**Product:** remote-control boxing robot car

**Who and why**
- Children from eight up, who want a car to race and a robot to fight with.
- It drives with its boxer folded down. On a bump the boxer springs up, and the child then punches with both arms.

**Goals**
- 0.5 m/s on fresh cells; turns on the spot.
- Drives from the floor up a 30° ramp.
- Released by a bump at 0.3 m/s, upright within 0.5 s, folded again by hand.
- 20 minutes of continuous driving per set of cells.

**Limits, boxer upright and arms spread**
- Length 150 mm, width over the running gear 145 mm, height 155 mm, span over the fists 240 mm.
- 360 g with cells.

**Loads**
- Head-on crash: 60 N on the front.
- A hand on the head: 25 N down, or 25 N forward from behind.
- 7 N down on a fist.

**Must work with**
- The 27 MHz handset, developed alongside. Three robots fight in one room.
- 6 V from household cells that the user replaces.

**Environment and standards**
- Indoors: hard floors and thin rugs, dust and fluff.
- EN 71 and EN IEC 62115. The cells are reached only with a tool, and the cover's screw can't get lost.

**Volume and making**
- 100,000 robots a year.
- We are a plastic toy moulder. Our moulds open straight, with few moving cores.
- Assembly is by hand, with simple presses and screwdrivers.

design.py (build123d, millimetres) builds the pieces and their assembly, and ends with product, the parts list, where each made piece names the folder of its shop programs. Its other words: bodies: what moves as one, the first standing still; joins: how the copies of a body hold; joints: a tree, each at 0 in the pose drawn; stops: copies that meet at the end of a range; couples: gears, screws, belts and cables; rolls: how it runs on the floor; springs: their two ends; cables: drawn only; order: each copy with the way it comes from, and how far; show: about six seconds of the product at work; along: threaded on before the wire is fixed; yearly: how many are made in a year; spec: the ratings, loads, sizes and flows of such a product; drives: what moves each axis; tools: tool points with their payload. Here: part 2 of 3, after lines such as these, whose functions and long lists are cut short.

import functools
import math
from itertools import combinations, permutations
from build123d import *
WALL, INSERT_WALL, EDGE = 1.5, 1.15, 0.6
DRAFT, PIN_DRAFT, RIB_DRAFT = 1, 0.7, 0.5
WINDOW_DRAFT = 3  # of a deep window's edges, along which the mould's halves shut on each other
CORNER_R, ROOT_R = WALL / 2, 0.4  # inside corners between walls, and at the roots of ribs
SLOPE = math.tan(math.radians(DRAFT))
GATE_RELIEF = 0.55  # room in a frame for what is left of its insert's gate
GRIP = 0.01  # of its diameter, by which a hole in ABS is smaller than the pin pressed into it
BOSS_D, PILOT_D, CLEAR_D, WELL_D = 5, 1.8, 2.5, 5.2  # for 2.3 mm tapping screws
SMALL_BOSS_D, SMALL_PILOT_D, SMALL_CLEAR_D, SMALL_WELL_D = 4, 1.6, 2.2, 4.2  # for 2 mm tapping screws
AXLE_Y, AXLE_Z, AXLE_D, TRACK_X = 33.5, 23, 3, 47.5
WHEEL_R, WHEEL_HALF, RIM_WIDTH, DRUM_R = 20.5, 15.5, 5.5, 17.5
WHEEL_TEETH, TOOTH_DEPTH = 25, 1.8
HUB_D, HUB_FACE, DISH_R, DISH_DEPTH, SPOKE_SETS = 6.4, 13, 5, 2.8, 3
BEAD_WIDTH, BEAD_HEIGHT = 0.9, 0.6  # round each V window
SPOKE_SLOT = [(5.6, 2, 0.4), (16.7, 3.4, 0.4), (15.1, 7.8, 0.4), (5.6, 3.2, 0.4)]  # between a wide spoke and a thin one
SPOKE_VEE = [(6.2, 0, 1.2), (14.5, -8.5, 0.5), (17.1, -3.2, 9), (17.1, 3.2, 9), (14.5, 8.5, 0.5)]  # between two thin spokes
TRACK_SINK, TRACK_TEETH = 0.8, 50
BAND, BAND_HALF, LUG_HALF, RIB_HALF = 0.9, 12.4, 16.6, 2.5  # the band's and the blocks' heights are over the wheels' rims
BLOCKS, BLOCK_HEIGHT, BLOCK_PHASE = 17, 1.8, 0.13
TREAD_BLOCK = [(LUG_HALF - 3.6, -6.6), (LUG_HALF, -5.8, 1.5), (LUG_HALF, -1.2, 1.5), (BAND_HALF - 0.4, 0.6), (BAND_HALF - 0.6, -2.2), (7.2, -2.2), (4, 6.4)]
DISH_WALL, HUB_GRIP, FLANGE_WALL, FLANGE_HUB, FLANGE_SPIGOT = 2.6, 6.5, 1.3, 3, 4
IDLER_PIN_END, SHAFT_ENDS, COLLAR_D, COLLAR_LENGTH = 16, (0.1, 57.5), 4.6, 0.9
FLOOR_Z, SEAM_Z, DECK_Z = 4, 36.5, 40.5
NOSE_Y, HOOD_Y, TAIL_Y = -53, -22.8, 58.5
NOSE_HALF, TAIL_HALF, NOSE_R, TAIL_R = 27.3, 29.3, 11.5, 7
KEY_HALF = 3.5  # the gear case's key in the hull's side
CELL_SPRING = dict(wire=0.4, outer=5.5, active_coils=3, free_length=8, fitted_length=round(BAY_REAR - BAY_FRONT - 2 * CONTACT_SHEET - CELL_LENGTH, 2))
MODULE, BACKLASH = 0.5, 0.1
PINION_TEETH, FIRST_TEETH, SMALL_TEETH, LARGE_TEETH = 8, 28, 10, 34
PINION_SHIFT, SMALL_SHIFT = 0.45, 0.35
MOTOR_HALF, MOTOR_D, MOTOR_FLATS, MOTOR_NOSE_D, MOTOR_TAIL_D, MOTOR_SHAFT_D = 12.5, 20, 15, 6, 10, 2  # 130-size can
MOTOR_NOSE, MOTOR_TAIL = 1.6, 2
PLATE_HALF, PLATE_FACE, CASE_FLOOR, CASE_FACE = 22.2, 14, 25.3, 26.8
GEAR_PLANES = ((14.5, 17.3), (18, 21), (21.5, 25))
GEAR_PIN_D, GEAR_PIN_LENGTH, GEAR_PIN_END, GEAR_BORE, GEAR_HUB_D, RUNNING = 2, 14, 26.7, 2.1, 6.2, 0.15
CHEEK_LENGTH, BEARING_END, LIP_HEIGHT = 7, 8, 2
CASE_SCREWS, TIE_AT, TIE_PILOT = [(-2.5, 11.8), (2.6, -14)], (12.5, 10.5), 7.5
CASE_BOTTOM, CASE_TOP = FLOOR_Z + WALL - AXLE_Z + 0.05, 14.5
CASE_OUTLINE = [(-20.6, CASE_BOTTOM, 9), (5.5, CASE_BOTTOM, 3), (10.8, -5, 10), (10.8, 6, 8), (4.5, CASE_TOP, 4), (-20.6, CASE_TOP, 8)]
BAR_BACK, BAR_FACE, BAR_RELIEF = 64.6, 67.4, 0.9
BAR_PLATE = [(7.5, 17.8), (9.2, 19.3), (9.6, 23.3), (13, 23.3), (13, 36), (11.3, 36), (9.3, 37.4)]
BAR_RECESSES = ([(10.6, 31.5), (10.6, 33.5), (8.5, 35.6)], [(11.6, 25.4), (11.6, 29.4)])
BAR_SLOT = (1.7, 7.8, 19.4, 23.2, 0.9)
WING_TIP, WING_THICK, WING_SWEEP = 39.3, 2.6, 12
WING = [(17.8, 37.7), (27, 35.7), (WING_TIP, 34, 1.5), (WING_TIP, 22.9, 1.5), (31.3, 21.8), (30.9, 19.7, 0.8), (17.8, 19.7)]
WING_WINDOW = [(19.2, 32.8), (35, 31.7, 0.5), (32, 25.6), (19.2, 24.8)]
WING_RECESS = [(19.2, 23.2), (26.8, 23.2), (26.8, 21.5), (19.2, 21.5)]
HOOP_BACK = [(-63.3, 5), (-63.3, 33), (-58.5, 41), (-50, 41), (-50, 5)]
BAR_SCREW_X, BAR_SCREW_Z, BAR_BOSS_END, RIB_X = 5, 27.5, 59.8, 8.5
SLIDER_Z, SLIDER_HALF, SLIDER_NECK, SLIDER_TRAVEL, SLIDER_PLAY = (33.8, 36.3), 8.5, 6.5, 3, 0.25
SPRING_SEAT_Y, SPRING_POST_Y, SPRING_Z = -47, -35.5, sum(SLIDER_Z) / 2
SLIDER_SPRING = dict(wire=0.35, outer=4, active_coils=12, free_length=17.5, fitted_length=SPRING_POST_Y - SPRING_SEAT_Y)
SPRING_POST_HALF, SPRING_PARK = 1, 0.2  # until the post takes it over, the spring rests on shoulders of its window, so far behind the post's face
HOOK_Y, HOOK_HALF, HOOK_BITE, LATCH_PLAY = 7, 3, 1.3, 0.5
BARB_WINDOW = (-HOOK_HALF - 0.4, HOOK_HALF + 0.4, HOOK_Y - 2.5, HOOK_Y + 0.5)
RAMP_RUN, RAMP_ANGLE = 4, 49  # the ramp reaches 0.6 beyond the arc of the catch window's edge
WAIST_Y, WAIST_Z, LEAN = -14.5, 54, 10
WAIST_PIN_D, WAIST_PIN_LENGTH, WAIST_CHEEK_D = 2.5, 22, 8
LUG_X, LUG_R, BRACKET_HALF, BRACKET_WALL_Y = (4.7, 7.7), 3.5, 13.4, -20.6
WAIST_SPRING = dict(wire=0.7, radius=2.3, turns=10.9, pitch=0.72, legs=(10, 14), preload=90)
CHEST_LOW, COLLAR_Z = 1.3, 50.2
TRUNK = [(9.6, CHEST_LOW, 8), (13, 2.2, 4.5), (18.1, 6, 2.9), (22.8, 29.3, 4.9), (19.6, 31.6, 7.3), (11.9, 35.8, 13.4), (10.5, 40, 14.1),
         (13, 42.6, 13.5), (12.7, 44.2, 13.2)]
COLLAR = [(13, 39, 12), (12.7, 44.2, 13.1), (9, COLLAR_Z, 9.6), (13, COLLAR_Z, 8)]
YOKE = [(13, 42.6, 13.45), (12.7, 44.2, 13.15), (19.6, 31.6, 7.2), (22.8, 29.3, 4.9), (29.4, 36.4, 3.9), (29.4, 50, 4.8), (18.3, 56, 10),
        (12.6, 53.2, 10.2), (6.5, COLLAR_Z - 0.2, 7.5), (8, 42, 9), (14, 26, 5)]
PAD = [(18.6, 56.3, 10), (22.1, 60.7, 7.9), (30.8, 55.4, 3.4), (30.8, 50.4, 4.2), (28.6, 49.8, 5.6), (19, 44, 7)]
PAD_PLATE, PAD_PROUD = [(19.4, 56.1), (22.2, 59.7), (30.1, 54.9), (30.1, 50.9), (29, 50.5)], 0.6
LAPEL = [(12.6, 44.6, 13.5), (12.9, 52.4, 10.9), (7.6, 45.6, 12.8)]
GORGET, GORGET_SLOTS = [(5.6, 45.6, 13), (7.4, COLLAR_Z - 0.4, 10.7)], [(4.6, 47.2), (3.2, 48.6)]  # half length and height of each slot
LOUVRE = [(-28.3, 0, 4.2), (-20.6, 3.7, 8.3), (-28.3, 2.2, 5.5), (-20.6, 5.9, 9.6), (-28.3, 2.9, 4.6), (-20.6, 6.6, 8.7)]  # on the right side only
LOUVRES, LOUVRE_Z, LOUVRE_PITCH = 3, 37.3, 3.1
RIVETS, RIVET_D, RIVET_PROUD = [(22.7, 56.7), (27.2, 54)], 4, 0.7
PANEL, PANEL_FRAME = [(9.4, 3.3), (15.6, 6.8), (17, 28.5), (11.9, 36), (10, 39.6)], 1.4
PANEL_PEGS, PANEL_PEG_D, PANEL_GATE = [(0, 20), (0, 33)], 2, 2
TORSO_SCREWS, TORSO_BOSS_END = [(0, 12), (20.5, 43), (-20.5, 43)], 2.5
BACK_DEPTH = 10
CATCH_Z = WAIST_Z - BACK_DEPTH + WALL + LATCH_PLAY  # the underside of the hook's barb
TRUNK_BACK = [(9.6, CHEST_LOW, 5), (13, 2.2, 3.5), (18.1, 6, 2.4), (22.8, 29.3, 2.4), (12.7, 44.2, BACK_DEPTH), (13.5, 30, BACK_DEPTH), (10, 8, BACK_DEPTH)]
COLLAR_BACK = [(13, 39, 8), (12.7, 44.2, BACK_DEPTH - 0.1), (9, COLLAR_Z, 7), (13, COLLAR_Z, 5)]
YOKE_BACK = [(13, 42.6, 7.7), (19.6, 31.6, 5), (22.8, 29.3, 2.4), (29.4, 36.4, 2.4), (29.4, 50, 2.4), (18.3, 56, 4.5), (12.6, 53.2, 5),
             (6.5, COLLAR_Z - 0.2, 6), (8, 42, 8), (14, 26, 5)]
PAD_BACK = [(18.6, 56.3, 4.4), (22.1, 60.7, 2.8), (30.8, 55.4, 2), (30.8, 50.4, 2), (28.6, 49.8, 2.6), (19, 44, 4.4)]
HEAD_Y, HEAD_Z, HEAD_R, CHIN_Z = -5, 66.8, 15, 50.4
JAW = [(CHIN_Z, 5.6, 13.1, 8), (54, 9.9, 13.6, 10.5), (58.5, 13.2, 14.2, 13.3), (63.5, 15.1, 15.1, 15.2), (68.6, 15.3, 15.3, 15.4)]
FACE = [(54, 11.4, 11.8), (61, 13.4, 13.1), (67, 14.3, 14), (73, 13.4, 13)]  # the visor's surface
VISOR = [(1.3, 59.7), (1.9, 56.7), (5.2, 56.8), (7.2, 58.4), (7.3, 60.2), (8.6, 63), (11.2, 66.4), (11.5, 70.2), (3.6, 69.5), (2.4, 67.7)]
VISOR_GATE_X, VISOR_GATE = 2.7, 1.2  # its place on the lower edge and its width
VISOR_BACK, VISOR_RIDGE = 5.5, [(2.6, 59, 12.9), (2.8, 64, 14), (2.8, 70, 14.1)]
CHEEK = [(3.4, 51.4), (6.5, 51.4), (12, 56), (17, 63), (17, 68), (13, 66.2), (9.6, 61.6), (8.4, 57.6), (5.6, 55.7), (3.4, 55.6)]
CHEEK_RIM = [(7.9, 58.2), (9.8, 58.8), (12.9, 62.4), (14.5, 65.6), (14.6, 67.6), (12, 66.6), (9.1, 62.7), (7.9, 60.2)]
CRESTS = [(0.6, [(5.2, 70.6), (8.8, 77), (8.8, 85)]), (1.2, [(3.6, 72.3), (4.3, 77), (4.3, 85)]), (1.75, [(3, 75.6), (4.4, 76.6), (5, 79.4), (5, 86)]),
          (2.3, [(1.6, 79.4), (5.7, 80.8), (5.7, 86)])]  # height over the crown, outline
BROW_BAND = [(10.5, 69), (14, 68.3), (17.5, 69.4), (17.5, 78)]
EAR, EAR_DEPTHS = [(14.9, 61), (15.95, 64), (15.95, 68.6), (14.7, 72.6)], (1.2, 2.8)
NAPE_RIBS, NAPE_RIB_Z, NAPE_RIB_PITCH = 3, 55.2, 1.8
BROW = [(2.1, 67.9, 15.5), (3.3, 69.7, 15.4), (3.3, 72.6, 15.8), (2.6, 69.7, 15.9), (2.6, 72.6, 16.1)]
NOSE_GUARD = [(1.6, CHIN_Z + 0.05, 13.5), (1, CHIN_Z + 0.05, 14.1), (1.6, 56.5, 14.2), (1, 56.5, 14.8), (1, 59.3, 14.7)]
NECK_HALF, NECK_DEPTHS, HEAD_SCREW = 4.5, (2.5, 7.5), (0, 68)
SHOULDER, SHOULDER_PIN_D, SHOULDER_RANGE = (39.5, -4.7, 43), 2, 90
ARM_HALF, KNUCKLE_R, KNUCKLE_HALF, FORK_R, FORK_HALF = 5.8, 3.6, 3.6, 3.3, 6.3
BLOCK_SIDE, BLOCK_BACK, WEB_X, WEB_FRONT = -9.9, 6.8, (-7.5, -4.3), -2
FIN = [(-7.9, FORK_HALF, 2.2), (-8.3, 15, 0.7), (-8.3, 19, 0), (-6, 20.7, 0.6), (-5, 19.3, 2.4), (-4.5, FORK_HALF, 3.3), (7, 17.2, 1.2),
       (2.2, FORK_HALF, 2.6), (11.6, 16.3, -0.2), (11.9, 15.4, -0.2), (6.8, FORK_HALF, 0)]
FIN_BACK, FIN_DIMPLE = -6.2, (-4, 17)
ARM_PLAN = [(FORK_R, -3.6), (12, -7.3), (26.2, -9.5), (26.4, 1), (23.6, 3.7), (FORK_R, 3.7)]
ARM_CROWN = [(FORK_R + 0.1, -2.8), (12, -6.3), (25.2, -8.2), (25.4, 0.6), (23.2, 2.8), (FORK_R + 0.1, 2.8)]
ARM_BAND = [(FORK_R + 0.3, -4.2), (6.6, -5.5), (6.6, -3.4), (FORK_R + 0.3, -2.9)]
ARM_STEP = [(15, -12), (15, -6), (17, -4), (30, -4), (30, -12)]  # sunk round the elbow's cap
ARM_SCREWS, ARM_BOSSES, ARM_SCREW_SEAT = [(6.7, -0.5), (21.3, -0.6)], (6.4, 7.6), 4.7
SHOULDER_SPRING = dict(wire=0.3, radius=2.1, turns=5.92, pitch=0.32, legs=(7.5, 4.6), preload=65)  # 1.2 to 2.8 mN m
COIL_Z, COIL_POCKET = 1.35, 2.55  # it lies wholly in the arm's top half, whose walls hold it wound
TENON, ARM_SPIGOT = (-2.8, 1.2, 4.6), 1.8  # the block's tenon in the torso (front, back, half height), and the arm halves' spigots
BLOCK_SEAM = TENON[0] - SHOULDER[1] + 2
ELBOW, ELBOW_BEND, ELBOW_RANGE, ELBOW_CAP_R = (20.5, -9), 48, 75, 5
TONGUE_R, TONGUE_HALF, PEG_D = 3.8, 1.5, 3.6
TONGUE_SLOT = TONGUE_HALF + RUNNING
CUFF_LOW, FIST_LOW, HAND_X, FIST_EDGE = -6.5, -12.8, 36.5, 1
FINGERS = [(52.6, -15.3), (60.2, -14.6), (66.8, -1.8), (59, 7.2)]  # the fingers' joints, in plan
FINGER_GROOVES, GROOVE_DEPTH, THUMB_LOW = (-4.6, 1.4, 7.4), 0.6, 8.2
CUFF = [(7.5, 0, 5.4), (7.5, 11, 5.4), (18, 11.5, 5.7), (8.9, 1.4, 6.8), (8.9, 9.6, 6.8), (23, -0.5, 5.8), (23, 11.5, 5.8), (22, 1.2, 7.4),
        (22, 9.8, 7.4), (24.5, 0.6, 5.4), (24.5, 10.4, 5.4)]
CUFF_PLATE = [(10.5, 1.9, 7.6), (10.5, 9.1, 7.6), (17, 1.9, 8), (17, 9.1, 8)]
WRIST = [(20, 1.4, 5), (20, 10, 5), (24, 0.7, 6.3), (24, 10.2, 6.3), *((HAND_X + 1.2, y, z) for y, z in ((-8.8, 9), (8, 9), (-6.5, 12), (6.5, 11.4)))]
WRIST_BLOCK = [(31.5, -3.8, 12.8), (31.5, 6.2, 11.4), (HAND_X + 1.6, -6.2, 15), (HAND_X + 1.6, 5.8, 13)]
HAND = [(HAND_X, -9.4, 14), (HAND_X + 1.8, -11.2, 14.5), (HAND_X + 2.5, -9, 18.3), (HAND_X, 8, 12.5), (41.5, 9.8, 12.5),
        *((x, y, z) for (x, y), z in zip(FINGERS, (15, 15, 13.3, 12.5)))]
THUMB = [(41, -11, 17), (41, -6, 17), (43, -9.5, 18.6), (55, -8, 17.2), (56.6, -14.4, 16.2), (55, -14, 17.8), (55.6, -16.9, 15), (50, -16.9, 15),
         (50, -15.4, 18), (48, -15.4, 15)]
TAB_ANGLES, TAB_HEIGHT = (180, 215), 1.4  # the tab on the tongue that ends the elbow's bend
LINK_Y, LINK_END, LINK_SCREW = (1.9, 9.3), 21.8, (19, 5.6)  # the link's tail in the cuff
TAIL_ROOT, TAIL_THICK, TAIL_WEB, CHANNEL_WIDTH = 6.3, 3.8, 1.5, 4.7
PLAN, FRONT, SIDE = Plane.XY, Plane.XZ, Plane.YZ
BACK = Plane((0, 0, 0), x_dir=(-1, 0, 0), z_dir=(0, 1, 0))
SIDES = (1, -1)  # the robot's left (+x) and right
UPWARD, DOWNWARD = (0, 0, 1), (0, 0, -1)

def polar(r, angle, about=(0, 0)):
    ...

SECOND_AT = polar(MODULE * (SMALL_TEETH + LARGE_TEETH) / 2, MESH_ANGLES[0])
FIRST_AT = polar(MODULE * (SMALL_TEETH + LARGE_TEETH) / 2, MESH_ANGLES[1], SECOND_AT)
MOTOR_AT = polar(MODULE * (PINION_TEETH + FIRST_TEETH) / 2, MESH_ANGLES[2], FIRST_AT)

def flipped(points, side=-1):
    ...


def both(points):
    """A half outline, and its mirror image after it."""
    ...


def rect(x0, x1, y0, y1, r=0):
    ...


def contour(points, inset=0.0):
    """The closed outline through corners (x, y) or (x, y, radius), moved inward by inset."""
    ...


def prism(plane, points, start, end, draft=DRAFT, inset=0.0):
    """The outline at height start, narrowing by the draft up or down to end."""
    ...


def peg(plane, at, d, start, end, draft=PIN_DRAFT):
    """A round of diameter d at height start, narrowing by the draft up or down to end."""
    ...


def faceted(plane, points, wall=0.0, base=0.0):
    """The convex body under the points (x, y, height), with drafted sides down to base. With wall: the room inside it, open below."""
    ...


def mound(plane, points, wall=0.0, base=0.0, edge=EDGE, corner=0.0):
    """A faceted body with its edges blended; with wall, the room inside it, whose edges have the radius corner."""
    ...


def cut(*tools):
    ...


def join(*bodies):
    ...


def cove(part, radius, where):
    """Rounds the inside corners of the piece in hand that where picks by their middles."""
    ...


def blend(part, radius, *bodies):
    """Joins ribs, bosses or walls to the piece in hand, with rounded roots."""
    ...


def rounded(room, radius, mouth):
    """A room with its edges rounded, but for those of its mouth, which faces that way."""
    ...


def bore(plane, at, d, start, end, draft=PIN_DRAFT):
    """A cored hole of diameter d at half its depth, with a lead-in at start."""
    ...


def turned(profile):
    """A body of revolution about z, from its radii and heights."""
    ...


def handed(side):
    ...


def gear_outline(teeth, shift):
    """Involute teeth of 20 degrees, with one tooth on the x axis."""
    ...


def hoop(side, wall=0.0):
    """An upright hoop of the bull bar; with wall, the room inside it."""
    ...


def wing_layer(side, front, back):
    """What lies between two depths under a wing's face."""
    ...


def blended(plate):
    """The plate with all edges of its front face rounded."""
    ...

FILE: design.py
def make_bull_bar():
    with BuildPart() as part:
        # swept wings, each with a window and a recess, and hoops whose backs lean with the nose
        for side in SIDES:
            wing = prism(FRONT, flipped(WING, side), 59, 68) - prism(FRONT, flipped(WING_WINDOW, side), 68, 59, 7)
            wing -= prism(FRONT, flipped(WING_RECESS, side), 68, 60, 2) & wing_layer(side, -1, BAR_RELIEF)
            join(blended(wing & wing_layer(side, 0, WING_THICK)))
            join(hoop(side) - prism(SIDE, HOOP_BACK, -30, 30, 0))
        # the middle plate, with two recesses and two slots
        slots = [prism(FRONT, flipped(rect(*BAR_SLOT), side), BAR_FACE, BAR_BACK, 5) for side in SIDES]
        join(blended(prism(FRONT, both(BAR_PLATE), BAR_BACK, BAR_FACE, 5) - slots))
        cut(*(prism(FRONT, both(recess), BAR_FACE, BAR_FACE - BAR_RELIEF, 25) for recess in BAR_RECESSES))
        cut(*(hoop(side, WALL) for side in SIDES))
        # screw bosses
        for at in both([(BAR_SCREW_X, BAR_SCREW_Z)]):
            join(peg(FRONT, at, BOSS_D, BAR_BACK + 0.5, BAR_BOSS_END))
            cut(bore(FRONT, at, SMALL_PILOT_D, BAR_BOSS_END, BAR_BACK + 0.5))
    return part.part


def make_trigger_slider():
    (low, high), front, head = SLIDER_Z, -BAR_BOSS_END, SLIDER_HALF + WALL
    outside, inside, barb = NOSE_Y - SLIDER_TRAVEL, NOSE_Y + WALL + 0.03, HOOK_Y - 0.2 - HOOK_BITE
    plan = [(head, front), (head, outside), (SLIDER_NECK, outside), (SLIDER_NECK, inside), (SLIDER_HALF, inside), (SLIDER_HALF, HOOK_Y + 5, 1)]
    flange = [(front, low), (front, BAR_SCREW_Z - 3.2), (front + WALL - 0.05, BAR_SCREW_Z - 3.2), (front + WALL + 0.12, low)]
    crest, top = barb + RAMP_RUN, CATCH_Z + 0.7 + RAMP_RUN * math.tan(math.radians(RAMP_ANGLE))
    hook = [(HOOK_Y, low), (crest + 0.7, low), (crest + 0.5, top), (crest, top), (barb, CATCH_Z + 0.7), (barb, CATCH_Z), (HOOK_Y - 0.15, CATCH_Z)]
    shoulders, way = SPRING_POST_Y + SPRING_PARK, SPRING_POST_HALF + SLIDER_PLAY
    window = [(2.3, SPRING_SEAT_Y), (2.3, shoulders), (way, shoulders), (way, shoulders + 2)]
    with BuildPart() as part:
        # the plate, whose neck's shoulders are its stops, and the flange that carries the bull bar
        join(prism(PLAN, both(plan), low, high, 0))
        join(prism(SIDE, flange, -15, 15, 0) & prism(PLAN, rect(-head, head, -70, -50), low, 20))
        cut(*(peg(FRONT, at, SMALL_CLEAR_D, BAR_BOSS_END + 1, BAR_BOSS_END - 2, 0) for at in both([(BAR_SCREW_X, BAR_SCREW_Z)])))
        # ribs behind the flange, which pass a crash on to the hull's nose
        for x in (RIB_X, 0, -RIB_X):
            join(prism(PLAN, rect(x - 0.6, x + 0.6, front + 1, outside), low, BAR_SCREW_Z - 3, RIB_DRAFT))
        # the hook with its ramp, over a window through which the mould reaches under the barb
        cut(prism(PLAN, rect(*BARB_WINDOW), low, high, 0))
        join(prism(SIDE, hook, -4, 4, 0) & prism(PLAN, rect(-HOOK_HALF, HOOK_HALF, 0, 15), low, 55, 0.6))
        # the spring's window, which holds it loaded, with the post's way between its shoulders; and the spring's pilot
        cut(prism(PLAN, both(window), low, high, 0))
        join(peg(BACK, (0, SPRING_Z), high - low - 0.1, SPRING_SEAT_Y - 0.5, SPRING_SEAT_Y + 5, 2))
    return part.part


# Gearbox


def case_key(x, axle, top):
    """The gear case's key, which fills a slot of the hull round the half shaft."""
    round_end, mouth = KEY_HALF - 0.2, KEY_HALF + (top - axle + KEY_HALF) * math.tan(math.radians(WINDOW_DRAFT))
    return [(x - KEY_HALF, axle - KEY_HALF, round_end), (x + KEY_HALF, axle - KEY_HALF, round_end), (x + mouth, top), (x - mouth, top)]


def make_motor_plate():
    """Its own motor is pressed in by the nose and between two cheeks; it also carries the other motor's tail."""
    tie, tail = flipped([TIE_AT, MOTOR_AT])
    lip = prism(PLAN, CASE_OUTLINE, PLATE_FACE, PLATE_FACE + LIP_HEIGHT, 8, 1.1) - prism(PLAN, CASE_OUTLINE, PLATE_FACE, PLATE_FACE + LIP_HEIGHT, -DRAFT, 2.4)
    with BuildPart() as part:
        join(prism(PLAN, both([(PLATE_HALF, CASE_BOTTOM, 7), (PLATE_HALF, CASE_TOP, 8)]), PLATE_FACE, MOTOR_HALF))
        # cheeks on the motor's flats, the half shaft's inner bearing, the tie to the other plate, and the socket of that plate's tie
        for way in SIDES:
            cheek = ((-0.02, 0), (0.04, CHEEK_LENGTH - 0.8), (0.4, CHEEK_LENGTH), (1.05, CHEEK_LENGTH), (1.15, 0))
            cheek = [(MOTOR_AT[0] + way * (MOTOR_FLATS / 2 + x), MOTOR_HALF - z) for x, z in cheek]
            join(prism(FRONT, cheek, -5, 15, 0) & prism(PLAN, rect(-30, 0, MOTOR_AT[1] - 4.5, MOTOR_AT[1] + 2), MOTOR_HALF, 0, RIB_DRAFT))
        join(peg(PLAN, (0, 0), 6.2, MOTOR_HALF, BEARING_END), peg(PLAN, tie, BOSS_D + 0.5, MOTOR_HALF, -MOTOR_HALF))
        join(peg(PLAN, TIE_AT, BOSS_D + 2.5, MOTOR_HALF, MOTOR_HALF - LIP_HEIGHT) - bore(PLAN, TIE_AT, BOSS_D + 0.05, MOTOR_HALF - LIP_HEIGHT, MOTOR_HALF))
        # thrust bosses of the compound gears, and lips that find two opposite corners of the case
        join(peg(PLAN, SECOND_AT, 4, PLATE_FACE, GEAR_PLANES[1][0] - RUNNING), peg(PLAN, FIRST_AT, 4.2, PLATE_FACE, GEAR_PLANES[0][0] - 0.2))
        join(*(lip & prism(PLAN, corner, PLATE_FACE, CASE_FLOOR) for corner in (rect(-22, -7, -19, -10), rect(2, 12, 4, 16))))
        with Locations(Plane.XY.offset(PLATE_FACE)):
            with Locations(TIE_AT, *CASE_SCREWS):
                Hole(CLEAR_D / 2, WALL)
        cut(*(bore(PLAN, at, d, MOTOR_HALF, PLATE_FACE, 0) for at, d in ((MOTOR_AT, MOTOR_NOSE_D * (1 - GRIP)), (tail, MOTOR_TAIL_D + 0.2))))
        for at, mouth in ((FIRST_AT, GEAR_PLANES[0][0] - 0.2), (SECOND_AT, GEAR_PLANES[1][0] - RUNNING)):
            cut(bore(PLAN, at, GEAR_PIN_D * (1 - GRIP), mouth, MOTOR_HALF, 0))
        cut(bore(PLAN, (0, 0), AXLE_D + 0.2, PLATE_FACE, BEARING_END))
        cut(peg(PLAN, tie, 3, PLATE_FACE, TIE_PILOT - MOTOR_HALF))
        cut(bore(PLAN, tie, PILOT_D, -MOTOR_HALF, TIE_PILOT - MOTOR_HALF + 0.5))
    return part.part


def tail_relief(grow=0.0):
    """Room in the gear case's rim for the other motor's tail bearing."""
    return peg(PLAN, flipped([MOTOR_AT])[0], MOTOR_TAIL_D + 0.6 + 2 * grow, PLATE_FACE, MOTOR_HALF + MOTOR_TAIL + 0.3 + grow)


def make_gear_case():
    within = prism(PLAN, CASE_OUTLINE, PLATE_FACE, CASE_FACE, PIN_DRAFT, 0.3)
    with BuildPart() as part:
        # the cup, with the key on its back
        join(prism(PLAN, CASE_OUTLINE, PLATE_FACE, CASE_FACE, PIN_DRAFT))
        join(prism(PLAN, case_key(0, 0, SEAM_Z - AXLE_Z - 0.1), CASE_FACE, TAIL_HALF - 0.3))
        cut(rounded(prism(PLAN, CASE_OUTLINE, PLATE_FACE, CASE_FLOOR, PIN_DRAFT, 1.02), CORNER_R, DOWNWARD), tail_relief())
        # screw bosses, joined to the wall
        for (x, y), wall in zip(CASE_SCREWS, (CASE_TOP - 0.5, CASE_BOTTOM + 0.7)):
            join(peg(PLAN, (x, y), BOSS_D - 0.2, CASE_FLOOR, PLATE_FACE), prism(PLAN, rect(x - 2.2, x + 2.2, y, wall), CASE_FLOOR, PLATE_FACE) & within)
            cut(bore(PLAN, (x, y), PILOT_D, PLATE_FACE, CASE_FLOOR - 0.3))
        # thrust bosses with the gear pins' blind seats; the first stays 0.2 clear of the second gear's teeth
        thrust = CASE_FLOOR - RUNNING
        for at, mouth in ((FIRST_AT, GEAR_PLANES[1][1] + 0.1), (SECOND_AT, thrust)):
            join(peg(PLAN, at, 4, CASE_FLOOR, mouth), peg(PLAN, at, 4.4, CASE_FACE, GEAR_PIN_END + 0.6, 20))
            cut(bore(PLAN, at, GEAR_PIN_D * (1 - GRIP), mouth, GEAR_PIN_END, 0))
        cove(part, ROOT_R, lambda at: abs(at.Z - CASE_FLOOR) < 0.01 and math.dist((at.X, at.Y), FIRST_AT) < 3)
        # the half shaft's outer bearing, on which its collar runs
        join(peg(PLAN, (0, 0), 6, CASE_FLOOR, thrust))
        cut(bore(PLAN, (0, 0), AXLE_D + RUNNING, thrust, TAIL_HALF + 0.7))
    return part.part


def gear(hole, *rims):
    """Rims (teeth, shift, from, to) on one bore."""
    with BuildPart() as part:
        for teeth, shift, start, end in rims:
            with BuildSketch(Plane.XY.offset(start)):
                add(gear_outline(teeth, shift))
            extrude(amount=end - start)
            if teeth > SMALL_TEETH:  # a web between hub and rim
                cut(peg(PLAN, (0, 0), MODULE * (teeth - 8), end, start + WALL, 3) - peg(PLAN, (0, 0), GEAR_HUB_D, end, start + WALL, -3))
        Hole(hole / 2, depth=CASE_FACE)
        chamfer(part.edges().filter_by(GeomType.CIRCLE).filter_by(lambda e: e.is_closed).sort_by(Axis.Z)[0], 0.2)
    return part.part


def make_pinion():
    """A flat ram presses it flush with the shaft's end."""
    return gear(MOTOR_SHAFT_D - 0.06, (PINION_TEETH, PINION_SHIFT, GEAR_PLANES[0][0] - 0.1, GEAR_PLANES[0][1] + 0.1))


def make_first_gear():
    return gear(GEAR_BORE, (FIRST_TEETH, -PINION_SHIFT, *GEAR_PLANES[0]), (SMALL_TEETH, SMALL_SHIFT, GEAR_PLANES[0][1], GEAR_PLANES[1][1] - 0.1))


def make_second_gear():
    return gear(GEAR_BORE, (LARGE_TEETH, -SMALL_SHIFT, *GEAR_PLANES[1]), (SMALL_TEETH, SMALL_SHIFT, GEAR_PLANES[1][1], GEAR_PLANES[2][1]))


def make_output_gear():
    """It is pressed on up to the half shaft's collar, which lies sunk in its face."""
    seat = GEAR_PLANES[2][1] - COLLAR_LENGTH
    with BuildPart() as part:
        add(gear(AXLE_D - 0.08, (LARGE_TEETH, -SMALL_SHIFT, *GEAR_PLANES[2])))
        cut(peg(PLAN, (0, 0), GEAR_HUB_D + 1, seat, CASE_FACE, 0), peg(PLAN, (0, 0), AXLE_D + 0.6, seat, seat - 0.4, 45))
    return part.part


def pin_profile(d, length, head_d=0, head=0):
    """Radius and height round a pin that stands on its point."""
    r, edge = d / 2, d / 10
    plain = [(r, length - edge), (r - edge, length)]
    headed = [(r, length), (head_d / 2, length), (head_d / 2, length + head - 0.3), (head_d / 2 - 0.3, length + head)]
    return [(0, 0), (r - edge, 0), (r, edge), *(headed if head else plain), (0, length + head)]


# The half shafts meet end to end, so the two drive wheels are pressed on against each other and no moulding bears that force.
HALF_SHAFT, COLLAR_END = pin_profile(AXLE_D, SHAFT_ENDS[1] - SHAFT_ENDS[0]), GEAR_PLANES[2][1] - SHAFT_ENDS[0]
HALF_SHAFT[3:3] = [(AXLE_D / 2, COLLAR_END - COLLAR_LENGTH), (COLLAR_D / 2, COLLAR_END - COLLAR_LENGTH), (COLLAR_D / 2, COLLAR_END), (AXLE_D / 2, COLLAR_END)]
IDLER_PIN = pin_profile(AXLE_D, TRACK_X + HUB_FACE + 0.2 - IDLER_PIN_END, 5.2, 0.9)
SHOULDER_PIN = pin_profile(SHOULDER_PIN_D, 2 * FORK_HALF - 0.3, 3.2, 0.7)


def make_half_shaft():
    return turned(HALF_SHAFT)


def make_idler_pin():
    return turned(IDLER_PIN)


def make_shoulder_pin():
    return turned(SHOULDER_PIN)


# Wheels and tracks. Z is the axle, outward from the track's middle.


def dish(r):
    """The height of a wheel's dished face at radius r."""
    return HUB_FACE - 0.6 + DISH_DEPTH * (r - DISH_R) / (DRUM_R - DISH_R)


def wheel(idles):
    shoulder, pitch = WHEEL_HALF - RIM_WIDTH, 360 / WHEEL_TEETH
    inner, floor = DRUM_R - 2 * shoulder * SLOPE, dish(DISH_R)
    face = [(0, HUB_FACE), (2.7, HUB_FACE), (3, floor), (DISH_R, floor), (DRUM_R, dish(DRUM_R)), (DRUM_R + 0.4, WHEEL_HALF)]
    rim = [(WHEEL_R - 0.6, WHEEL_HALF), (WHEEL_R - 0.1, WHEEL_HALF - 0.5), (WHEEL_R, shoulder), (inner, shoulder)]
    back = [(inner - 0.05, dish(inner) - DISH_WALL), (DISH_R, floor - DISH_WALL), (HUB_D / 2, floor - DISH_WALL), (HUB_D / 2 - 0.17, 0), (0, 0)]
    tooth = ((-0.2, TOOTH_DEPTH), (0.2, TOOTH_DEPTH), (0.3, 0.05), (0.7, 0.05))  # share of the pitch, depth
    with BuildPart() as part:
        with BuildSketch(Plane.XZ):
            Polygon(*face, *rim, *back, align=None)
        revolve(axis=Axis.Z)
        # the toothed drum
        teeth = [polar(WHEEL_R - depth, 90 + pitch * (k + share)) for k in range(WHEEL_TEETH) for share, depth in tooth]
        join(prism(PLAN, teeth, shoulder, -shoulder, PIN_DRAFT) - peg(PLAN, (0, 0), 2 * DRUM_R, -shoulder, shoulder, DRAFT))
        # beads, windows between the spokes, and wheel nuts
        windows = ((SPOKE_SLOT, 0), ([(x, -y, r) for x, y, r in SPOKE_SLOT], 0), (SPOKE_VEE, 180 / SPOKE_SETS))
        crown = turned([(DISH_R, floor - 1), (DRUM_R, dish(DRUM_R) - 1), (DRUM_R - 0.1, WHEEL_HALF - 0.1), (DISH_R + 0.1, floor + BEAD_HEIGHT)])
        with PolarLocations(0, SPOKE_SETS):
            join(crown & prism(PLAN.rotated((0, 0, 180 / SPOKE_SETS)), SPOKE_VEE, shoulder, WHEEL_HALF, 2, -BEAD_WIDTH))
            cut(*(prism(PLAN.rotated((0, 0, turn)), outline, WHEEL_HALF, shoulder - 0.5, 2) for outline, turn in windows))
            join(peg(PLAN, polar(4.2, 180 / SPOKE_SETS), 1.9, floor - 1, floor + 0.8, 5))
        if idles:
            cut(bore(PLAN, (0, 0), AXLE_D + 0.32, 0, HUB_FACE))
        else:
            end = SHAFT_ENDS[1] - TRACK_X
            cut(peg(PLAN, (0, 0), AXLE_D * (1 - GRIP), 0, end, 0), bore(PLAN, (0, 0), AXLE_D + 0.2, 0, end - HUB_GRIP))
    return part.part


def make_drive_wheel():
    return wheel(idles=False)


def make_idler_wheel():
    return wheel(idles=True)


def make_wheel_flange():
    """The wheel's inner bearing and rim, cemented in the drum by spigot and shoulder; with the outer rim it keeps the track's teeth on the wheel."""
    face, shoulder, r = -WHEEL_HALF, RIM_WIDTH - WHEEL_HALF, DRUM_R - 0.03
    end, floor = shoulder + FLANGE_SPIGOT, face + FLANGE_WALL
    rim = [(0, face), (WHEEL_R - 0.6, face), (WHEEL_R - 0.1, face + 0.5), (WHEEL_R, shoulder)]
    spigot = [(r, shoulder), (r - (FLANGE_SPIGOT - 0.5) * SLOPE, end - 0.5), (r - 0.4, end), (r - FLANGE_WALL, end), (r - FLANGE_WALL - 0.1, floor)]
    hub = [(HUB_D / 2, floor), (HUB_D / 2 - 0.1, face + FLANGE_HUB), (0, face + FLANGE_HUB)]
    groove = [(r - 0.2, face), (WHEEL_R - 1.4, face), (WHEEL_R - 1.5, shoulder - FLANGE_WALL), (r - 0.1, shoulder - FLANGE_WALL)]
    with BuildPart() as part:
        with BuildSketch(Plane.XZ):
            Polygon(*rim, *spigot, *hub, align=None)
        revolve(axis=Axis.Z)
        cut(turned(groove))
        cove(part, FLANGE_WALL / 2, lambda at: at.Z < shoulder - 0.1)
        cut(bore(PLAN, (0, 0), AXLE_D + 0.2, face, face + FLANGE_HUB))
    return part.part


def on_track(share, r):
    """The plane that touches the rims' path at a share of a lap from its foremost point, measured along the line that runs at radius r:
    x across the track, y the way its arrows point, z outward."""
    quarter, straight = math.pi * r / 2, 2 * AXLE_Y
    lap = 4 * quarter + 2 * straight
    half, s = divmod((share * lap + quarter) % lap, lap / 2)
    angle = 90 + 180 * half + math.degrees(min(s, 2 * quarter) / r)
    centre = (-1) ** half * (max(s - 2 * quarter, 0) - straight / 2)
    return Plane(polar(WHEEL_R, angle, (centre, 0)), x_dir=(0, 0, -1), z_dir=polar(1, angle))


def loop(low, high, half):
    """A layer of the track, between two heights over the rims' path."""
    with BuildPart(mode=Mode.PRIVATE) as layer:
        with BuildSketch():
            SlotCenterToCenter(2 * AXLE_Y, 2 * (WHEEL_R + high))
            SlotCenterToCenter(2 * AXLE_Y, 2 * (WHEEL_R + low), mode=Mode.SUBTRACT)
        extrude(amount=half, both=True)
    return layer.part


def make_track():
    """Its teeth are evenly spaced on the line that it bends about. Stretched on, their pitch there is 5.40 and the wheels' 5.43."""
    band, rib = 2 * BAND_HALF * (BAND + TRACK_SINK), 2 * RIB_HALF * (AXLE_Z - WHEEL_R - BAND)
    neutral = WHEEL_R + (band * (BAND - TRACK_SINK) + rib * (AXLE_Z - WHEEL_R + BAND)) / (2 * (band + rib))
    tread, reach = loop(0, BLOCK_HEIGHT, LUG_HALF + 1), WHEEL_HALF - RIM_WIDTH - 0.25
    root, tip = 0.3 - TRACK_SINK, 0.2 - TOOTH_DEPTH - TRACK_SINK
    tooth = [(-1.25, root), (1.25, root), (0.7, tip), (-0.7, tip)]
    with BuildPart() as part:
        # band and middle rib, tread blocks, and the cross teeth inside, whose square ends run between the rims
        join(loop(-TRACK_SINK, BAND, BAND_HALF), loop(0, AXLE_Z - WHEEL_R, RIB_HALF))
        join(*(tread & prism(on_track((k + BLOCK_PHASE) / BLOCKS, neutral), both(TREAD_BLOCK), -3, 3, 0) for k in range(BLOCKS)))
        join(*(on_track((k + 0.25) / TRACK_TEETH, neutral).location * prism(SIDE, tooth, -reach, reach, 0) for k in range(TRACK_TEETH)))
    return part.part


# Torso


@functools.cache
def chest(wall=0.0):
    """Trunk, collar, yokes and shoulder pads of the torso's front; with wall, the room behind them."""
    return [mound(FRONT, points, wall) for points in (both(TRUNK), both(COLLAR), *(flipped(p, side) for side in SIDES for p in (YOKE, PAD)))]


@functools.cache
def spine(wall=0.0, corner=0.0):
    """The same bodies of the torso's back."""
    bodies = (both(TRUNK_BACK), both(COLLAR_BACK), *(flipped(p, side) for side in SIDES for p in (YOKE_BACK, PAD_BACK)))
    return [mound(BACK, points, wall, corner=corner) for points in bodies]


def torso_seats(plane):
    """What a half has at its seam: seats of the shoulders, the neck and the waist pin, and the gap for the bracket."""
    if plane is BACK:
        tenon, neck, gap_height, gap_depth = TENON[1], NECK_DEPTHS[1] + HEAD_Y, 4.4, BACK_DEPTH
    else:
        tenon, neck, gap_height, gap_depth = -TENON[0], NECK_DEPTHS[0] - HEAD_Y, LUG_R, 6.2
    z, pin_end = SHOULDER[2], WAIST_PIN_LENGTH / 2 + 0.2
    seats = [prism(plane, rect(side * 16.5, side * 32, z - TENON[2] - 0.1, z + TENON[2] + 0.1), 0, tenon, 0) for side in SIDES]
    seats.append(prism(plane, rect(-NECK_HALF - 0.08, NECK_HALF + 0.08, COLLAR_Z - 3, COLLAR_Z + 1), neck + 0.1, 0, -WINDOW_DRAFT))
    seats.append(prism(plane, rect(-LUG_X[1] - 0.35, LUG_X[1] + 0.35, -5, gap_height), 0, gap_depth))
    return [*seats, peg(SIDE, (0, 0), WAIST_PIN_D + 0.04, -pin_end, pin_end, 0)]


def waist_cheeks(plane):
    half = prism(plane, rect(-12.6, 12.6, -5, 5), 0, 5)
    return [peg(SIDE, (0, 0), WAIST_CHEEK_D, side * LUG_X[1], side * 13, 0) & half for side in SIDES]


def waist_ribs(plane, trunk):
    """They carry the pin's seats, which take the blow when the torso meets its stop."""
    return [prism(plane, rect(side * (LUG_X[1] + 0.2), side * (LUG_X[1] + 2), 2, 14), 12, 0) & trunk for side in SIDES]


def boss(at, depth):
    """A screw boss of a front half, which reaches across the seam."""
    return peg(FRONT, at, BOSS_D - 0.1, -TORSO_BOSS_END, depth, -PIN_DRAFT)


def make_torso_front():
    louvres = [[(x, LOUVRE_Z + k * LOUVRE_PITCH + z, depth) for x, z, depth in LOUVRE] for k in range(LOUVRES)]
    frame = prism(FRONT, both(PANEL), 3, 16, inset=-PANEL_FRAME) - prism(FRONT, both(PANEL), 3, 16, -DRAFT, -0.05)
    frame -= prism(FRONT, rect(-PANEL_GATE / 2 - 0.3, PANEL_GATE / 2 + 0.3, PANEL[0][1] - GATE_RELIEF, PANEL[1][1]), 7, 12, -DRAFT)
    past_seam = prism(FRONT, rect(-30, 30, 0, 60), -TORSO_BOSS_END, 0, 0)
    with BuildPart() as part:
        # the shell, with its slotted gorget, lapels, louvres and the panel's frame
        join(*chest(), *waist_cheeks(FRONT))
        join(*(faceted(FRONT, points) for points in (both(GORGET), LAPEL, flipped(LAPEL), *louvres)))
        cut(*(prism(FRONT, rect(-half, half, z - 0.4, z + 0.4), 14, 9) - faceted(FRONT, both(GORGET), 0.45) for half, z in GORGET_SLOTS))
        join(faceted(FRONT, both(TRUNK), -INSERT_WALL - 0.2) & frame)
        # a plate with two rivets on each shoulder pad
        for side in SIDES:
            pad = functools.partial(faceted, FRONT, flipped(PAD, side))
            join(pad(-PAD_PROUD) & prism(FRONT, flipped(PAD_PLATE, side), 3, 13))
            join(*(pad(-PAD_PROUD - RIVET_PROUD) & peg(FRONT, at, RIVET_D, 3.5, 13, 2) for at in flipped(RIVETS, side)))
        cut(*chest(WALL))
        # ribs, seats, screw bosses, and holes for the panel's pegs
        join(*waist_ribs(FRONT, chest(0.5)[0]))
        cut(*torso_seats(FRONT))
        join(*(boss(at, 12) & (body + past_seam) for at, body in zip(TORSO_SCREWS, chest(0.5)[::2])))
        cut(*(bore(FRONT, at, PILOT_D, -TORSO_BOSS_END, 6.5) for at in TORSO_SCREWS))
        cut(*(peg(FRONT, at, PANEL_PEG_D + 0.1, 5, 16, 0) for at in PANEL_PEGS))
    return part.part


def make_chest_panel():
    trunk = functools.partial(faceted, FRONT, both(TRUNK))
    with BuildPart() as part:
        join(trunk(-INSERT_WALL) & prism(FRONT, both(PANEL), 3, 16))
        cut(trunk())
        join(*(peg(FRONT, at, PANEL_PEG_D, 16, 5, 0) & trunk(-0.5) - trunk(WALL + 1) for at in PANEL_PEGS))
    return part.part


def back_well(at, grow=0.0):
    return peg(BACK, at, WELL_D - 0.4 + 2 * grow, TORSO_BOSS_END + WALL - grow, HEAD_R + 3, -0.6)


def screw_seat(at):
    """A screw's way through a back half: its well, its hole, and the socket for the front half's boss."""
    return [back_well(at), peg(BACK, at, BOSS_D + 0.1, 0, TORSO_BOSS_END, 0), peg(BACK, at, CLEAR_D, 1, BACK_DEPTH, 0)]

def make_torso_back():
    catch = HOOK_Y - 0.2 - WAIST_Y
    with BuildPart() as part:
        join(*spine(), *waist_cheeks(BACK))
        cut(*spine(WALL, CORNER_R))
        # towers round the screws' wells, ribs and seats
        for at, body in zip(TORSO_SCREWS, spine(0.4)[::2]):
            blend(part, CORNER_R, peg(BACK, at, WELL_D + 2.2, TENON[1], BACK_DEPTH, -DRAFT) & body)
        blend(part, ROOT_R, *waist_ribs(BACK, spine(0.4)[0]))
        cut(*torso_seats(BACK), *(tool for at in TORSO_SCREWS for tool in screw_seat(at)))
        # the window whose lower edge the slider's hook catches
        cut(prism(BACK, rect(-HOOK_HALF - 0.5, HOOK_HALF + 0.5, catch, catch + 7.5), BACK_DEPTH - WALL - 0.1, BACK_DEPTH + 1, -DRAFT))
    return part.part


# Helmet


def swept(plane, rows, wall=0.0):
    """A smooth body through half ellipses (height, half width, depth), which reach a little past the seam."""
    sections = []
    for z, half, depth in rows:
        ellipse = [((half - wall) * c, z, (depth - wall + 0.4) * s - 0.4) for c, s in (polar(1, a) for a in range(-15, 196, 15))]
        points = [plane.from_local_coords(p) for p in ellipse]
        sections.append(Wire([Edge.make_spline(points), Edge.make_line(points[-1], points[0])]))
    return Solid.make_loft(sections)


def dome(plane, grow=0.0):
    return Solid.make_sphere(HEAD_R + grow, plane.shift_origin(plane.from_local_coords((0, HEAD_Z, 0))).offset(-0.3), angle1=-10)


def jaw(plane):
    return [(z, half, depths[plane is BACK]) for z, half, *depths in JAW]


def visor_seat(grow=0.0):
    """The recess that the visor lies in; grown, the wall behind it."""
    outline = both(VISOR[1:-1] if grow else VISOR)
    return prism(FRONT, outline, VISOR_BACK - grow, 18, -DRAFT, -grow) - swept(FRONT, FACE, INSERT_WALL + grow)


def under_chin(z):
    """What lies under the helmet's floor, which rises from the seam with the draft."""
    return prism(SIDE, both([(20, z + 20 * SLOPE), (20, 40)]) + [(0, z)], -20, 20, 0)


def skull_room(plane, wall):
    """The room inside a helmet half and its neck."""
    (_, half, depth), *rows = jaw(plane)[:-1]
    neck = prism(plane, rect(wall - NECK_HALF, NECK_HALF - wall, COLLAR_Z - 3.2 + wall, 56), -1, NECK_DEPTHS[plane is BACK] - wall * 0.85)
    room = dome(plane, -wall) + swept(plane, [(CHIN_Z + wall, half + wall, depth), *rows], 1.35 * wall) - under_chin(CHIN_Z + wall + 0.02)
    return [neck, room if plane is BACK else room - visor_seat(0.8 * wall)]


def helmet_half(plane):
    """What both halves have: crown, jaw, brow band, ear pads, crests, and the neck with the flange that the collar traps."""
    under = COLLAR_Z - WALL - 0.2
    neck = [(NECK_HALF + 2, under - 1.6), (NECK_HALF + 2, under), (NECK_HALF, under), (NECK_HALF, CHIN_Z + 1)]
    join(dome(plane), swept(plane, jaw(plane)))
    cut(under_chin(CHIN_Z))
    join(Pos(0, 0, -1.6) * dome(plane, 0.95) & prism(plane, both(BROW_BAND), 0, 18))
    ear = [(x, z, EAR_DEPTHS[plane is BACK]) for x, z in EAR] + [(12.4, z, 2 * EAR_DEPTHS[plane is BACK]) for z in (60.5, 73)]
    join(*(faceted(plane, flipped(ear, side)) for side in SIDES))
    for height, outline in CRESTS:
        join(dome(plane, height) & prism(plane, both(outline), 0, 18, 3))
    join(prism(plane, both(neck), 0, NECK_DEPTHS[plane is BACK], 0.6))
    cut(prism(plane, rect(-30, 30, 40, 90), 0, -10, 0))


def make_helmet_front():
    with BuildPart() as part:
        helmet_half(FRONT)
        # cheek plates with their rims, the visor's recess, the chin's slot, brow and nose guard
        for outline, proud in ((CHEEK, 0.5), (CHEEK_RIM, 1)):
            join(*(swept(FRONT, jaw(FRONT), -proud) & prism(FRONT, flipped(outline, side), 0, 18) for side in SIDES))
        cut(visor_seat(), prism(FRONT, rect(-2.6, 2.6, 49, 57.2), 16, 12.5, 3))
        relief = rect(VISOR_GATE_X - VISOR_GATE / 2 - 0.3, VISOR_GATE_X + VISOR_GATE / 2 + 0.3, VISOR[1][1] - GATE_RELIEF, VISOR[3][1])
        cut(prism(FRONT, relief, 10, 16, -DRAFT) - swept(FRONT, FACE, INSERT_WALL))
        join(*(faceted(FRONT, both(points)) for points in (BROW, NOSE_GUARD)))
        # the hollow and the screw's boss
        cut(*skull_room(FRONT, WALL))
        join(boss(HEAD_SCREW, FACE[2][2] - INSERT_WALL - 0.6))
        cut(bore(FRONT, HEAD_SCREW, PILOT_D, -TORSO_BOSS_END, 7))
    return part.part


def make_visor():
    with BuildPart() as part:
        join(swept(FRONT, FACE), faceted(FRONT, both(VISOR_RIDGE)))
        add(prism(FRONT, both(VISOR), VISOR_BACK, 18, inset=0.03), mode=Mode.INTERSECT)
        cut(swept(FRONT, FACE, INSERT_WALL - 0.03))
    return part.part


def make_helmet_back():
    with BuildPart() as part:
        helmet_half(BACK)
        # ribs under the ears
        for z in (NAPE_RIB_Z + k * NAPE_RIB_PITCH for k in range(NAPE_RIBS)):
            join(*(swept(BACK, jaw(BACK), -0.6) & prism(BACK, rect(side * 8, side * 17, z - 0.6, z + 0.6), 0, 14) for side in SIDES))
        # the hollow and the screw's tower
        cut(*skull_room(BACK, WALL))
        join(peg(BACK, HEAD_SCREW, WELL_D + 2.2, 1, HEAD_R - 1.2, -0.6))
        cut(*screw_seat(HEAD_SCREW))
    return part.part


# Arms, drawn for the left side; the right pieces are their mirror images.


def fin_key():
    middle = sum(WEB_X) / 2 + 0.2
    return rect(middle - 0.6, middle + 0.6, -4.5, 4.5)


def make_shoulder_block():
    """Serves both sides, turned over."""
    screw, seam, gap, ear = TORSO_SCREWS[1][0] - SHOULDER[0], -BLOCK_SEAM, KNUCKLE_HALF + RUNNING, FORK_R - 0.04
    web = [(-15, BLOCK_BACK), (-15, 1), (BLOCK_SIDE, -0.2), (WEB_X[0], -1.4), (WEB_X[0], WEB_FRONT), (WEB_X[1], WEB_FRONT)]
    ears = [(WEB_X[1] + 0.2, -ear), (FORK_R - 0.1, -ear, FORK_R - 0.15), (FORK_R - 0.03, KNUCKLE_R), (FORK_R - 0.1, BLOCK_BACK, 2.5)]
    with BuildPart() as part:
        # the block, drafted both ways from its seam; the ears' fronts and sides are the arm's stops
        for end in (FORK_R + 1, -BLOCK_BACK):
            join(prism(FRONT, rect(BLOCK_SIDE, FORK_R + 0.05, -FORK_HALF, FORK_HALF), seam, end, RIB_DRAFT))
        add(prism(PLAN, web + ears, -10, 10, 0), mode=Mode.INTERSECT)
        # the fork; the spring bears on its back wall
        cut(prism(FRONT, rect(WEB_X[1] + 0.4, 6, -gap, gap), -4.2, 5, -RIB_DRAFT), prism(FRONT, rect(0, 6, -gap, gap), -4.1, -8, -RIB_DRAFT))
        cut(prism(FRONT, rect(WEB_X[1] - 1, 0, -gap - 0.05, gap + 0.05), -WEB_FRONT, 5, -RIB_DRAFT))
        # pockets between the ribs in front
        for way in SIDES:
            cut(prism(FRONT, rect(BLOCK_SIDE - 1, WEB_X[0], way * 0.6, way * (FORK_HALF - 1.2)), 2, SHOULDER[1] - TENON[0], RIB_DRAFT))
        # the tenon round a screw boss of the torso, a pocket behind, and the fin's slot
        for end in TENON[:2]:
            join(prism(FRONT, rect(screw - 3.8, BLOCK_SIDE + 1, -TENON[2], TENON[2]), seam, SHOULDER[1] - end, RIB_DRAFT))
        cut(prism(FRONT, rect(BLOCK_SIDE + 1.3, WEB_X[1] - 0.9, WALL - FORK_HALF, FORK_HALF - WALL), -BLOCK_BACK, seam))
        cut(peg(FRONT, (screw, 0), BOSS_D + 0.25, 0, -10, 0), prism(FRONT, fin_key(), -WEB_FRONT, -WEB_FRONT - 3, 0, -0.03))
        Hole(SHOULDER_PIN_D * (1 - GRIP) / 2)
    return part.part


def blade(wall=0.0):
    """The fin that stands on the shoulder block; with wall, the room behind it."""
    return mound(FRONT, FIN, wall, FIN_BACK)


def fin(side):
    section = ((WEB_X[0], 3.4), (WEB_X[0] + 0.9, 4.3), (WEB_X[1] - 1, 4.3), (WEB_X[1] - 0.05, 3.4))
    with BuildPart() as part:
        join(blade())
        cut(blade(WALL), peg(FRONT, FIN_DIMPLE, 2.2, 3, 2.1, 35))
        # the bevelled strip down the block's front, with its key
        join(faceted(FRONT, [(x, z, depth) for z in (0.3 - FORK_HALF, 8) for x, depth in section], base=-WEB_FRONT))
        join(prism(FRONT, fin_key(), -WEB_FRONT, -WEB_FRONT - 2.8, 0))
        handed(side)
    return part.part


def make_left_fin():
    return fin(1)


def make_right_fin():
    return fin(-1)


def arm_rooms(lower):
    """What is sunk into an arm half from its seam: the hollow, the tongue's slot and, in the top half, the spring's pocket with the ways of its legs."""
    rear = SHOULDER_SPRING["radius"] + SHOULDER_SPRING["wire"] / 2 + 0.05  # the walls that the spring bears on
    root = 360 * SHOULDER_SPRING["turns"] + 90
    forearm, heel = Plane((*ELBOW, 0), x_dir=polar(1, -ELBOW_BEND)), (0, TONGUE_R + 0.03)
    hollow = [(4.6, -2.7), (10.7, -5.2), (10.7, -2.4), (25, -2.4), (25, 0.4), (23.2, rear), (4.6, rear)]
    legs = (rect(0, 5, 1, rear), [(0, 0), polar(rear + 0.05, root), polar(6, root + 67), polar(7, 170), polar(6, 222)])
    spring = [peg(PLAN, (0, 0), 5, 0, COIL_POCKET), *(prism(PLAN, leg, 0, COIL_POCKET, 0) for leg in legs)]
    tab_way = [(0, 0), *(polar(TONGUE_R + TAB_HEIGHT + 0.2, a) for a in range(TAB_ANGLES[0] - ELBOW_RANGE, TAB_ANGLES[1] + 15, 15))]
    return [
        prism(PLAN, hollow, 0, ARM_HALF - WALL),
        *([] if lower else spring),
        prism(forearm, tab_way, 0, TONGUE_SLOT, 0),
        peg(PLAN, ELBOW, 2 * (TONGUE_R + RUNNING), 0, TONGUE_SLOT, 0),
        prism(forearm, [(0, -12), (12, -12), polar(12, ELBOW_BEND, heel), heel], 0, TONGUE_SLOT, 0),
        prism(PLAN, rect(13, ELBOW[0], -15, -5.2), 0, TONGUE_SLOT, 0),
        prism(PLAN, rect(12, 15.4, -15, -4.6), 0, TONGUE_SLOT + 0.5),
    ]


def arm_half(side, lower):
    """Half an upper arm, lying on its seam."""
    with BuildPart() as part:
        # the link with its band, and its knuckle
        join(mound(PLAN, [(*p, ARM_HALF - 0.9) for p in ARM_PLAN] + [(*p, ARM_HALF) for p in ARM_CROWN], edge=EDGE / 2))
        join(mound(PLAN, [(*p, ARM_HALF - 0.5) for p in ARM_BAND], edge=EDGE / 2))
        cut(prism(PLAN, ARM_STEP, ARM_HALF + 1, ARM_HALF - 1, 20))
        join(peg(PLAN, (0, 0), 2 * KNUCKLE_R, 0, KNUCKLE_HALF), prism(PLAN, rect(0, FORK_R + 1, 0.1 - KNUCKLE_R, KNUCKLE_R - 0.1), 0, KNUCKLE_HALF - 0.02))
        # the elbow's domed cap
        with BuildSketch(Plane.XZ.offset(-ELBOW[1])):
            with BuildLine():
                x, top = ELBOW[0], 5.7 if lower else 6.7
                Polyline((x + 1.9, 5.2), (x + 1.8, top - 0.4), (x + 1.3, top), (x, top), (x, TONGUE_SLOT), (x + ELBOW_CAP_R, TONGUE_SLOT))
                RadiusArc((x + ELBOW_CAP_R, TONGUE_SLOT), (x + 1.9, 5.2), -4.3)
            make_face()
        revolve(axis=Axis((*ELBOW, 0), (0, 0, 1)))
        cut(*arm_rooms(lower), peg(PLAN, (0, 0), SHOULDER_PIN_D + RUNNING, 0, ARM_HALF, 0))
        if lower:  # counterbored bosses for the screws, and the socket of the elbow's peg
            for at, d in zip(ARM_SCREWS, ARM_BOSSES):
                join(peg(PLAN, at, d, ARM_SPIGOT, ARM_HALF + 1, DRAFT))
                cut(peg(PLAN, at, SMALL_BOSS_D + 0.1, 0, ARM_SPIGOT, 0), peg(PLAN, at, SMALL_CLEAR_D, 0, ARM_HALF, 0))
                cut(peg(PLAN, at, SMALL_WELL_D, ARM_HALF + 1, ARM_SCREW_SEAT))
            cut(peg(PLAN, ELBOW, PEG_D + 0.1, TONGUE_SLOT, TONGUE_SLOT + ARM_SPIGOT, 0))
            mirror(about=Plane.XY, mode=Mode.REPLACE)
        else:  # bosses that the screws bite in, and the hollow peg that the forearm turns on
            for at in ARM_SCREWS:
                join(peg(PLAN, at, SMALL_BOSS_D, ARM_HALF - 1, -ARM_SPIGOT))
                cut(bore(PLAN, at, SMALL_PILOT_D, -ARM_SPIGOT, ARM_HALF - WALL))
            end = 0.2 - TONGUE_SLOT - ARM_SPIGOT
            join(peg(PLAN, ELBOW, PEG_D + 0.08, TONGUE_SLOT + 0.5, end))
            cut(peg(PLAN, ELBOW, 1.5, end, 4))
        handed(side)
    return part.part


def make_left_arm_top():
    return arm_half(1, lower=False)


def make_left_arm_bottom():
    return arm_half(1, lower=True)


def make_right_arm_top():
    return arm_half(-1, lower=False)


def make_right_arm_bottom():
    return arm_half(-1, lower=True)


def make_elbow_link():
    """The tongue that turns in the elbow. Its thicker tail is screwed in the cuff; it serves both sides, turned over."""
    (front, back), cuff, (screw_x, screw_y) = LINK_Y, CUFF[0][0], LINK_SCREW
    heel = polar((back - TONGUE_R) / math.sin(math.radians(ELBOW_BEND)), ELBOW_BEND, (0, TONGUE_R))  # the stop of the stretched arm
    tongue = [(0, -TONGUE_R), (cuff - 1.6, -0.8), (cuff, front, 1), (LINK_END, front, 1), (LINK_END, back, 1), heel, (0, TONGUE_R)]
    tab = [(0, 0), *(polar(TONGUE_R + TAB_HEIGHT, a) for a in (TAB_ANGLES[0], sum(TAB_ANGLES) / 2, TAB_ANGLES[1]))]
    side_view = [(-10, TONGUE_HALF), (TAIL_ROOT, TONGUE_HALF), (cuff, TAIL_THICK / 2), (30, TAIL_THICK / 2)]
    with BuildPart() as part:
        with BuildSketch():
            Circle(TONGUE_R)
            add(Face(contour(tongue)))
            Polygon(*tab, align=None)
        extrude(amount=TAIL_THICK, both=True)
        add(prism(FRONT, side_view + [(x, -z) for x, z in side_view[::-1]], -15, 15, 0), mode=Mode.INTERSECT)
        # channels for the cuff's boss and the screw's head, between rails of the full thickness
        with BuildSketch(Plane.XY.offset(TAIL_WEB / 2), Plane.XY.offset(-TAIL_WEB / 2 - TAIL_THICK)):
            with Locations((LINK_END, screw_y)):
                SlotCenterToCenter(2 * (LINK_END - screw_x), CHANNEL_WIDTH)
        extrude(amount=TAIL_THICK, mode=Mode.SUBTRACT)
        Hole((PEG_D + 0.2) / 2)
        with Locations(LINK_SCREW):
            Hole(SMALL_CLEAR_D / 2)
    return part.part


def link_slot(start=5):
    """The link's way through the cuff's end."""
    half = TAIL_THICK / 2 + 0.06
    return prism(SIDE, rect(LINK_Y[0] - 0.08, LINK_Y[1] + 0.08, -half, half), start, CUFF[0][0] + 3, 0)


def gauntlet(wall=0.0):
    """Cuff, wrist and hand; with wall, the room under them."""
    return [mound(PLAN, points, wall, base, FIST_EDGE) for points, base in ((CUFF, CUFF_LOW), (WRIST, CUFF_LOW), (WRIST_BLOCK, CUFF_LOW), (HAND, FIST_LOW))]


def palm(grow=0.0):
    """The opening between the fingertips and the heel of the hand."""
    heel, tip, top = HAND_X + 2.4, FINGERS[0][0], 13
    lean = (top - FIST_LOW + 1) * math.tan(math.radians(WINDOW_DRAFT))
    outline = [(heel, FIST_LOW - 1), (tip + 3.5, FIST_LOW - 1), (tip + 3.5, FIST_LOW), (tip + 0.5, FIST_LOW, 2.8), (tip + 0.1, THUMB_LOW),
               (48.6, THUMB_LOW), (48, 12.3), (heel + lean, top)]
    return prism(FRONT, outline, 8, 20, 0, -grow)


def fist(side):
    round_fingers = [(FINGERS[0][0] + 2.5, -20), (75, -20), (75, 12), (61, 12), (60, 4), (55, -10)]
    under_wrist = [(30, CUFF_LOW), (HAND_X + 0.12, CUFF_LOW), (HAND_X + 0.3, FIST_LOW), (30, FIST_LOW)]
    with BuildPart() as part:
        join(*gauntlet(), mound(PLAN, CUFF_PLATE))
        # V grooves between the fingers, and the thumb
        for z in FINGER_GROOVES:
            flanks = [prism(PLAN, FINGERS + [(40, 0)], z, z + way, -40, GROOVE_DEPTH + SLOPE * (z - FIST_LOW)) for way in SIDES]
            cut(prism(PLAN, round_fingers, z - 0.9, z + 0.9, 0) - flanks)
        join(mound(PLAN, THUMB, base=THUMB_LOW, edge=FIST_EDGE))
        # hollow, and open below and at the palm
        cut(*gauntlet(WALL))
        cut(palm(), prism(FRONT, under_wrist, -15, 15, 0))
        # the elbow link's slot and screw boss
        join(peg(PLAN, LINK_SCREW, SMALL_BOSS_D + 0.4, TAIL_WEB / 2, 6.4, -PIN_DRAFT))
        cut(link_slot(), bore(PLAN, LINK_SCREW, SMALL_PILOT_D, TAIL_WEB / 2, 5.9))
        handed(side)
    return part.part


def make_left_fist():
    return fist(1)


def make_right_fist():
    return fist(-1)


# Springs, contacts and the board


def coil(spring):
    with BuildPart() as part:
        with BuildSketch():
            Circle(spring["outer"] / 2)
            Circle(spring["outer"] / 2 - spring["wire"], mode=Mode.SUBTRACT)
        extrude(amount=spring["fitted_length"])
    return part.part


def make_slider_spring():
    return coil(SLIDER_SPRING)


def make_cell_spring():
    return coil(CELL_SPRING)


def spring_legs(spring):
    """Root and tip of both legs of a torsion spring that is wound right-handed about z."""
    half, angle = spring["turns"] * spring["pitch"] / 2, 360 * spring["turns"]
    roots = (Vector(spring["radius"], 0, -half), Vector(*polar(spring["radius"], angle), half))
    return [(root, root + Vector(*polar(leg, heading))) for root, leg, heading in zip(roots, spring["legs"], (-90, angle + 90))]


def torsion_spring(spring):
    with BuildPart() as part:
        with BuildSketch():
            Circle(spring["radius"] + spring["wire"] / 2 + 0.01)
            Circle(spring["radius"] - spring["wire"] / 2 - 0.01, mode=Mode.SUBTRACT)
        extrude(amount=(spring["turns"] * spring["pitch"] + spring["wire"]) / 2 + 0.01, both=True)
        for root, tip in spring_legs(spring):
            with BuildSketch(Plane(root, z_dir=tip - root)):
                Circle(spring["wire"] / 2)
            extrude(amount=(tip - root).length)
    return part.part


def make_waist_spring():
    return torsion_spring(WAIST_SPRING)


def make_shoulder_spring():
    return torsion_spring(SHOULDER_SPRING)
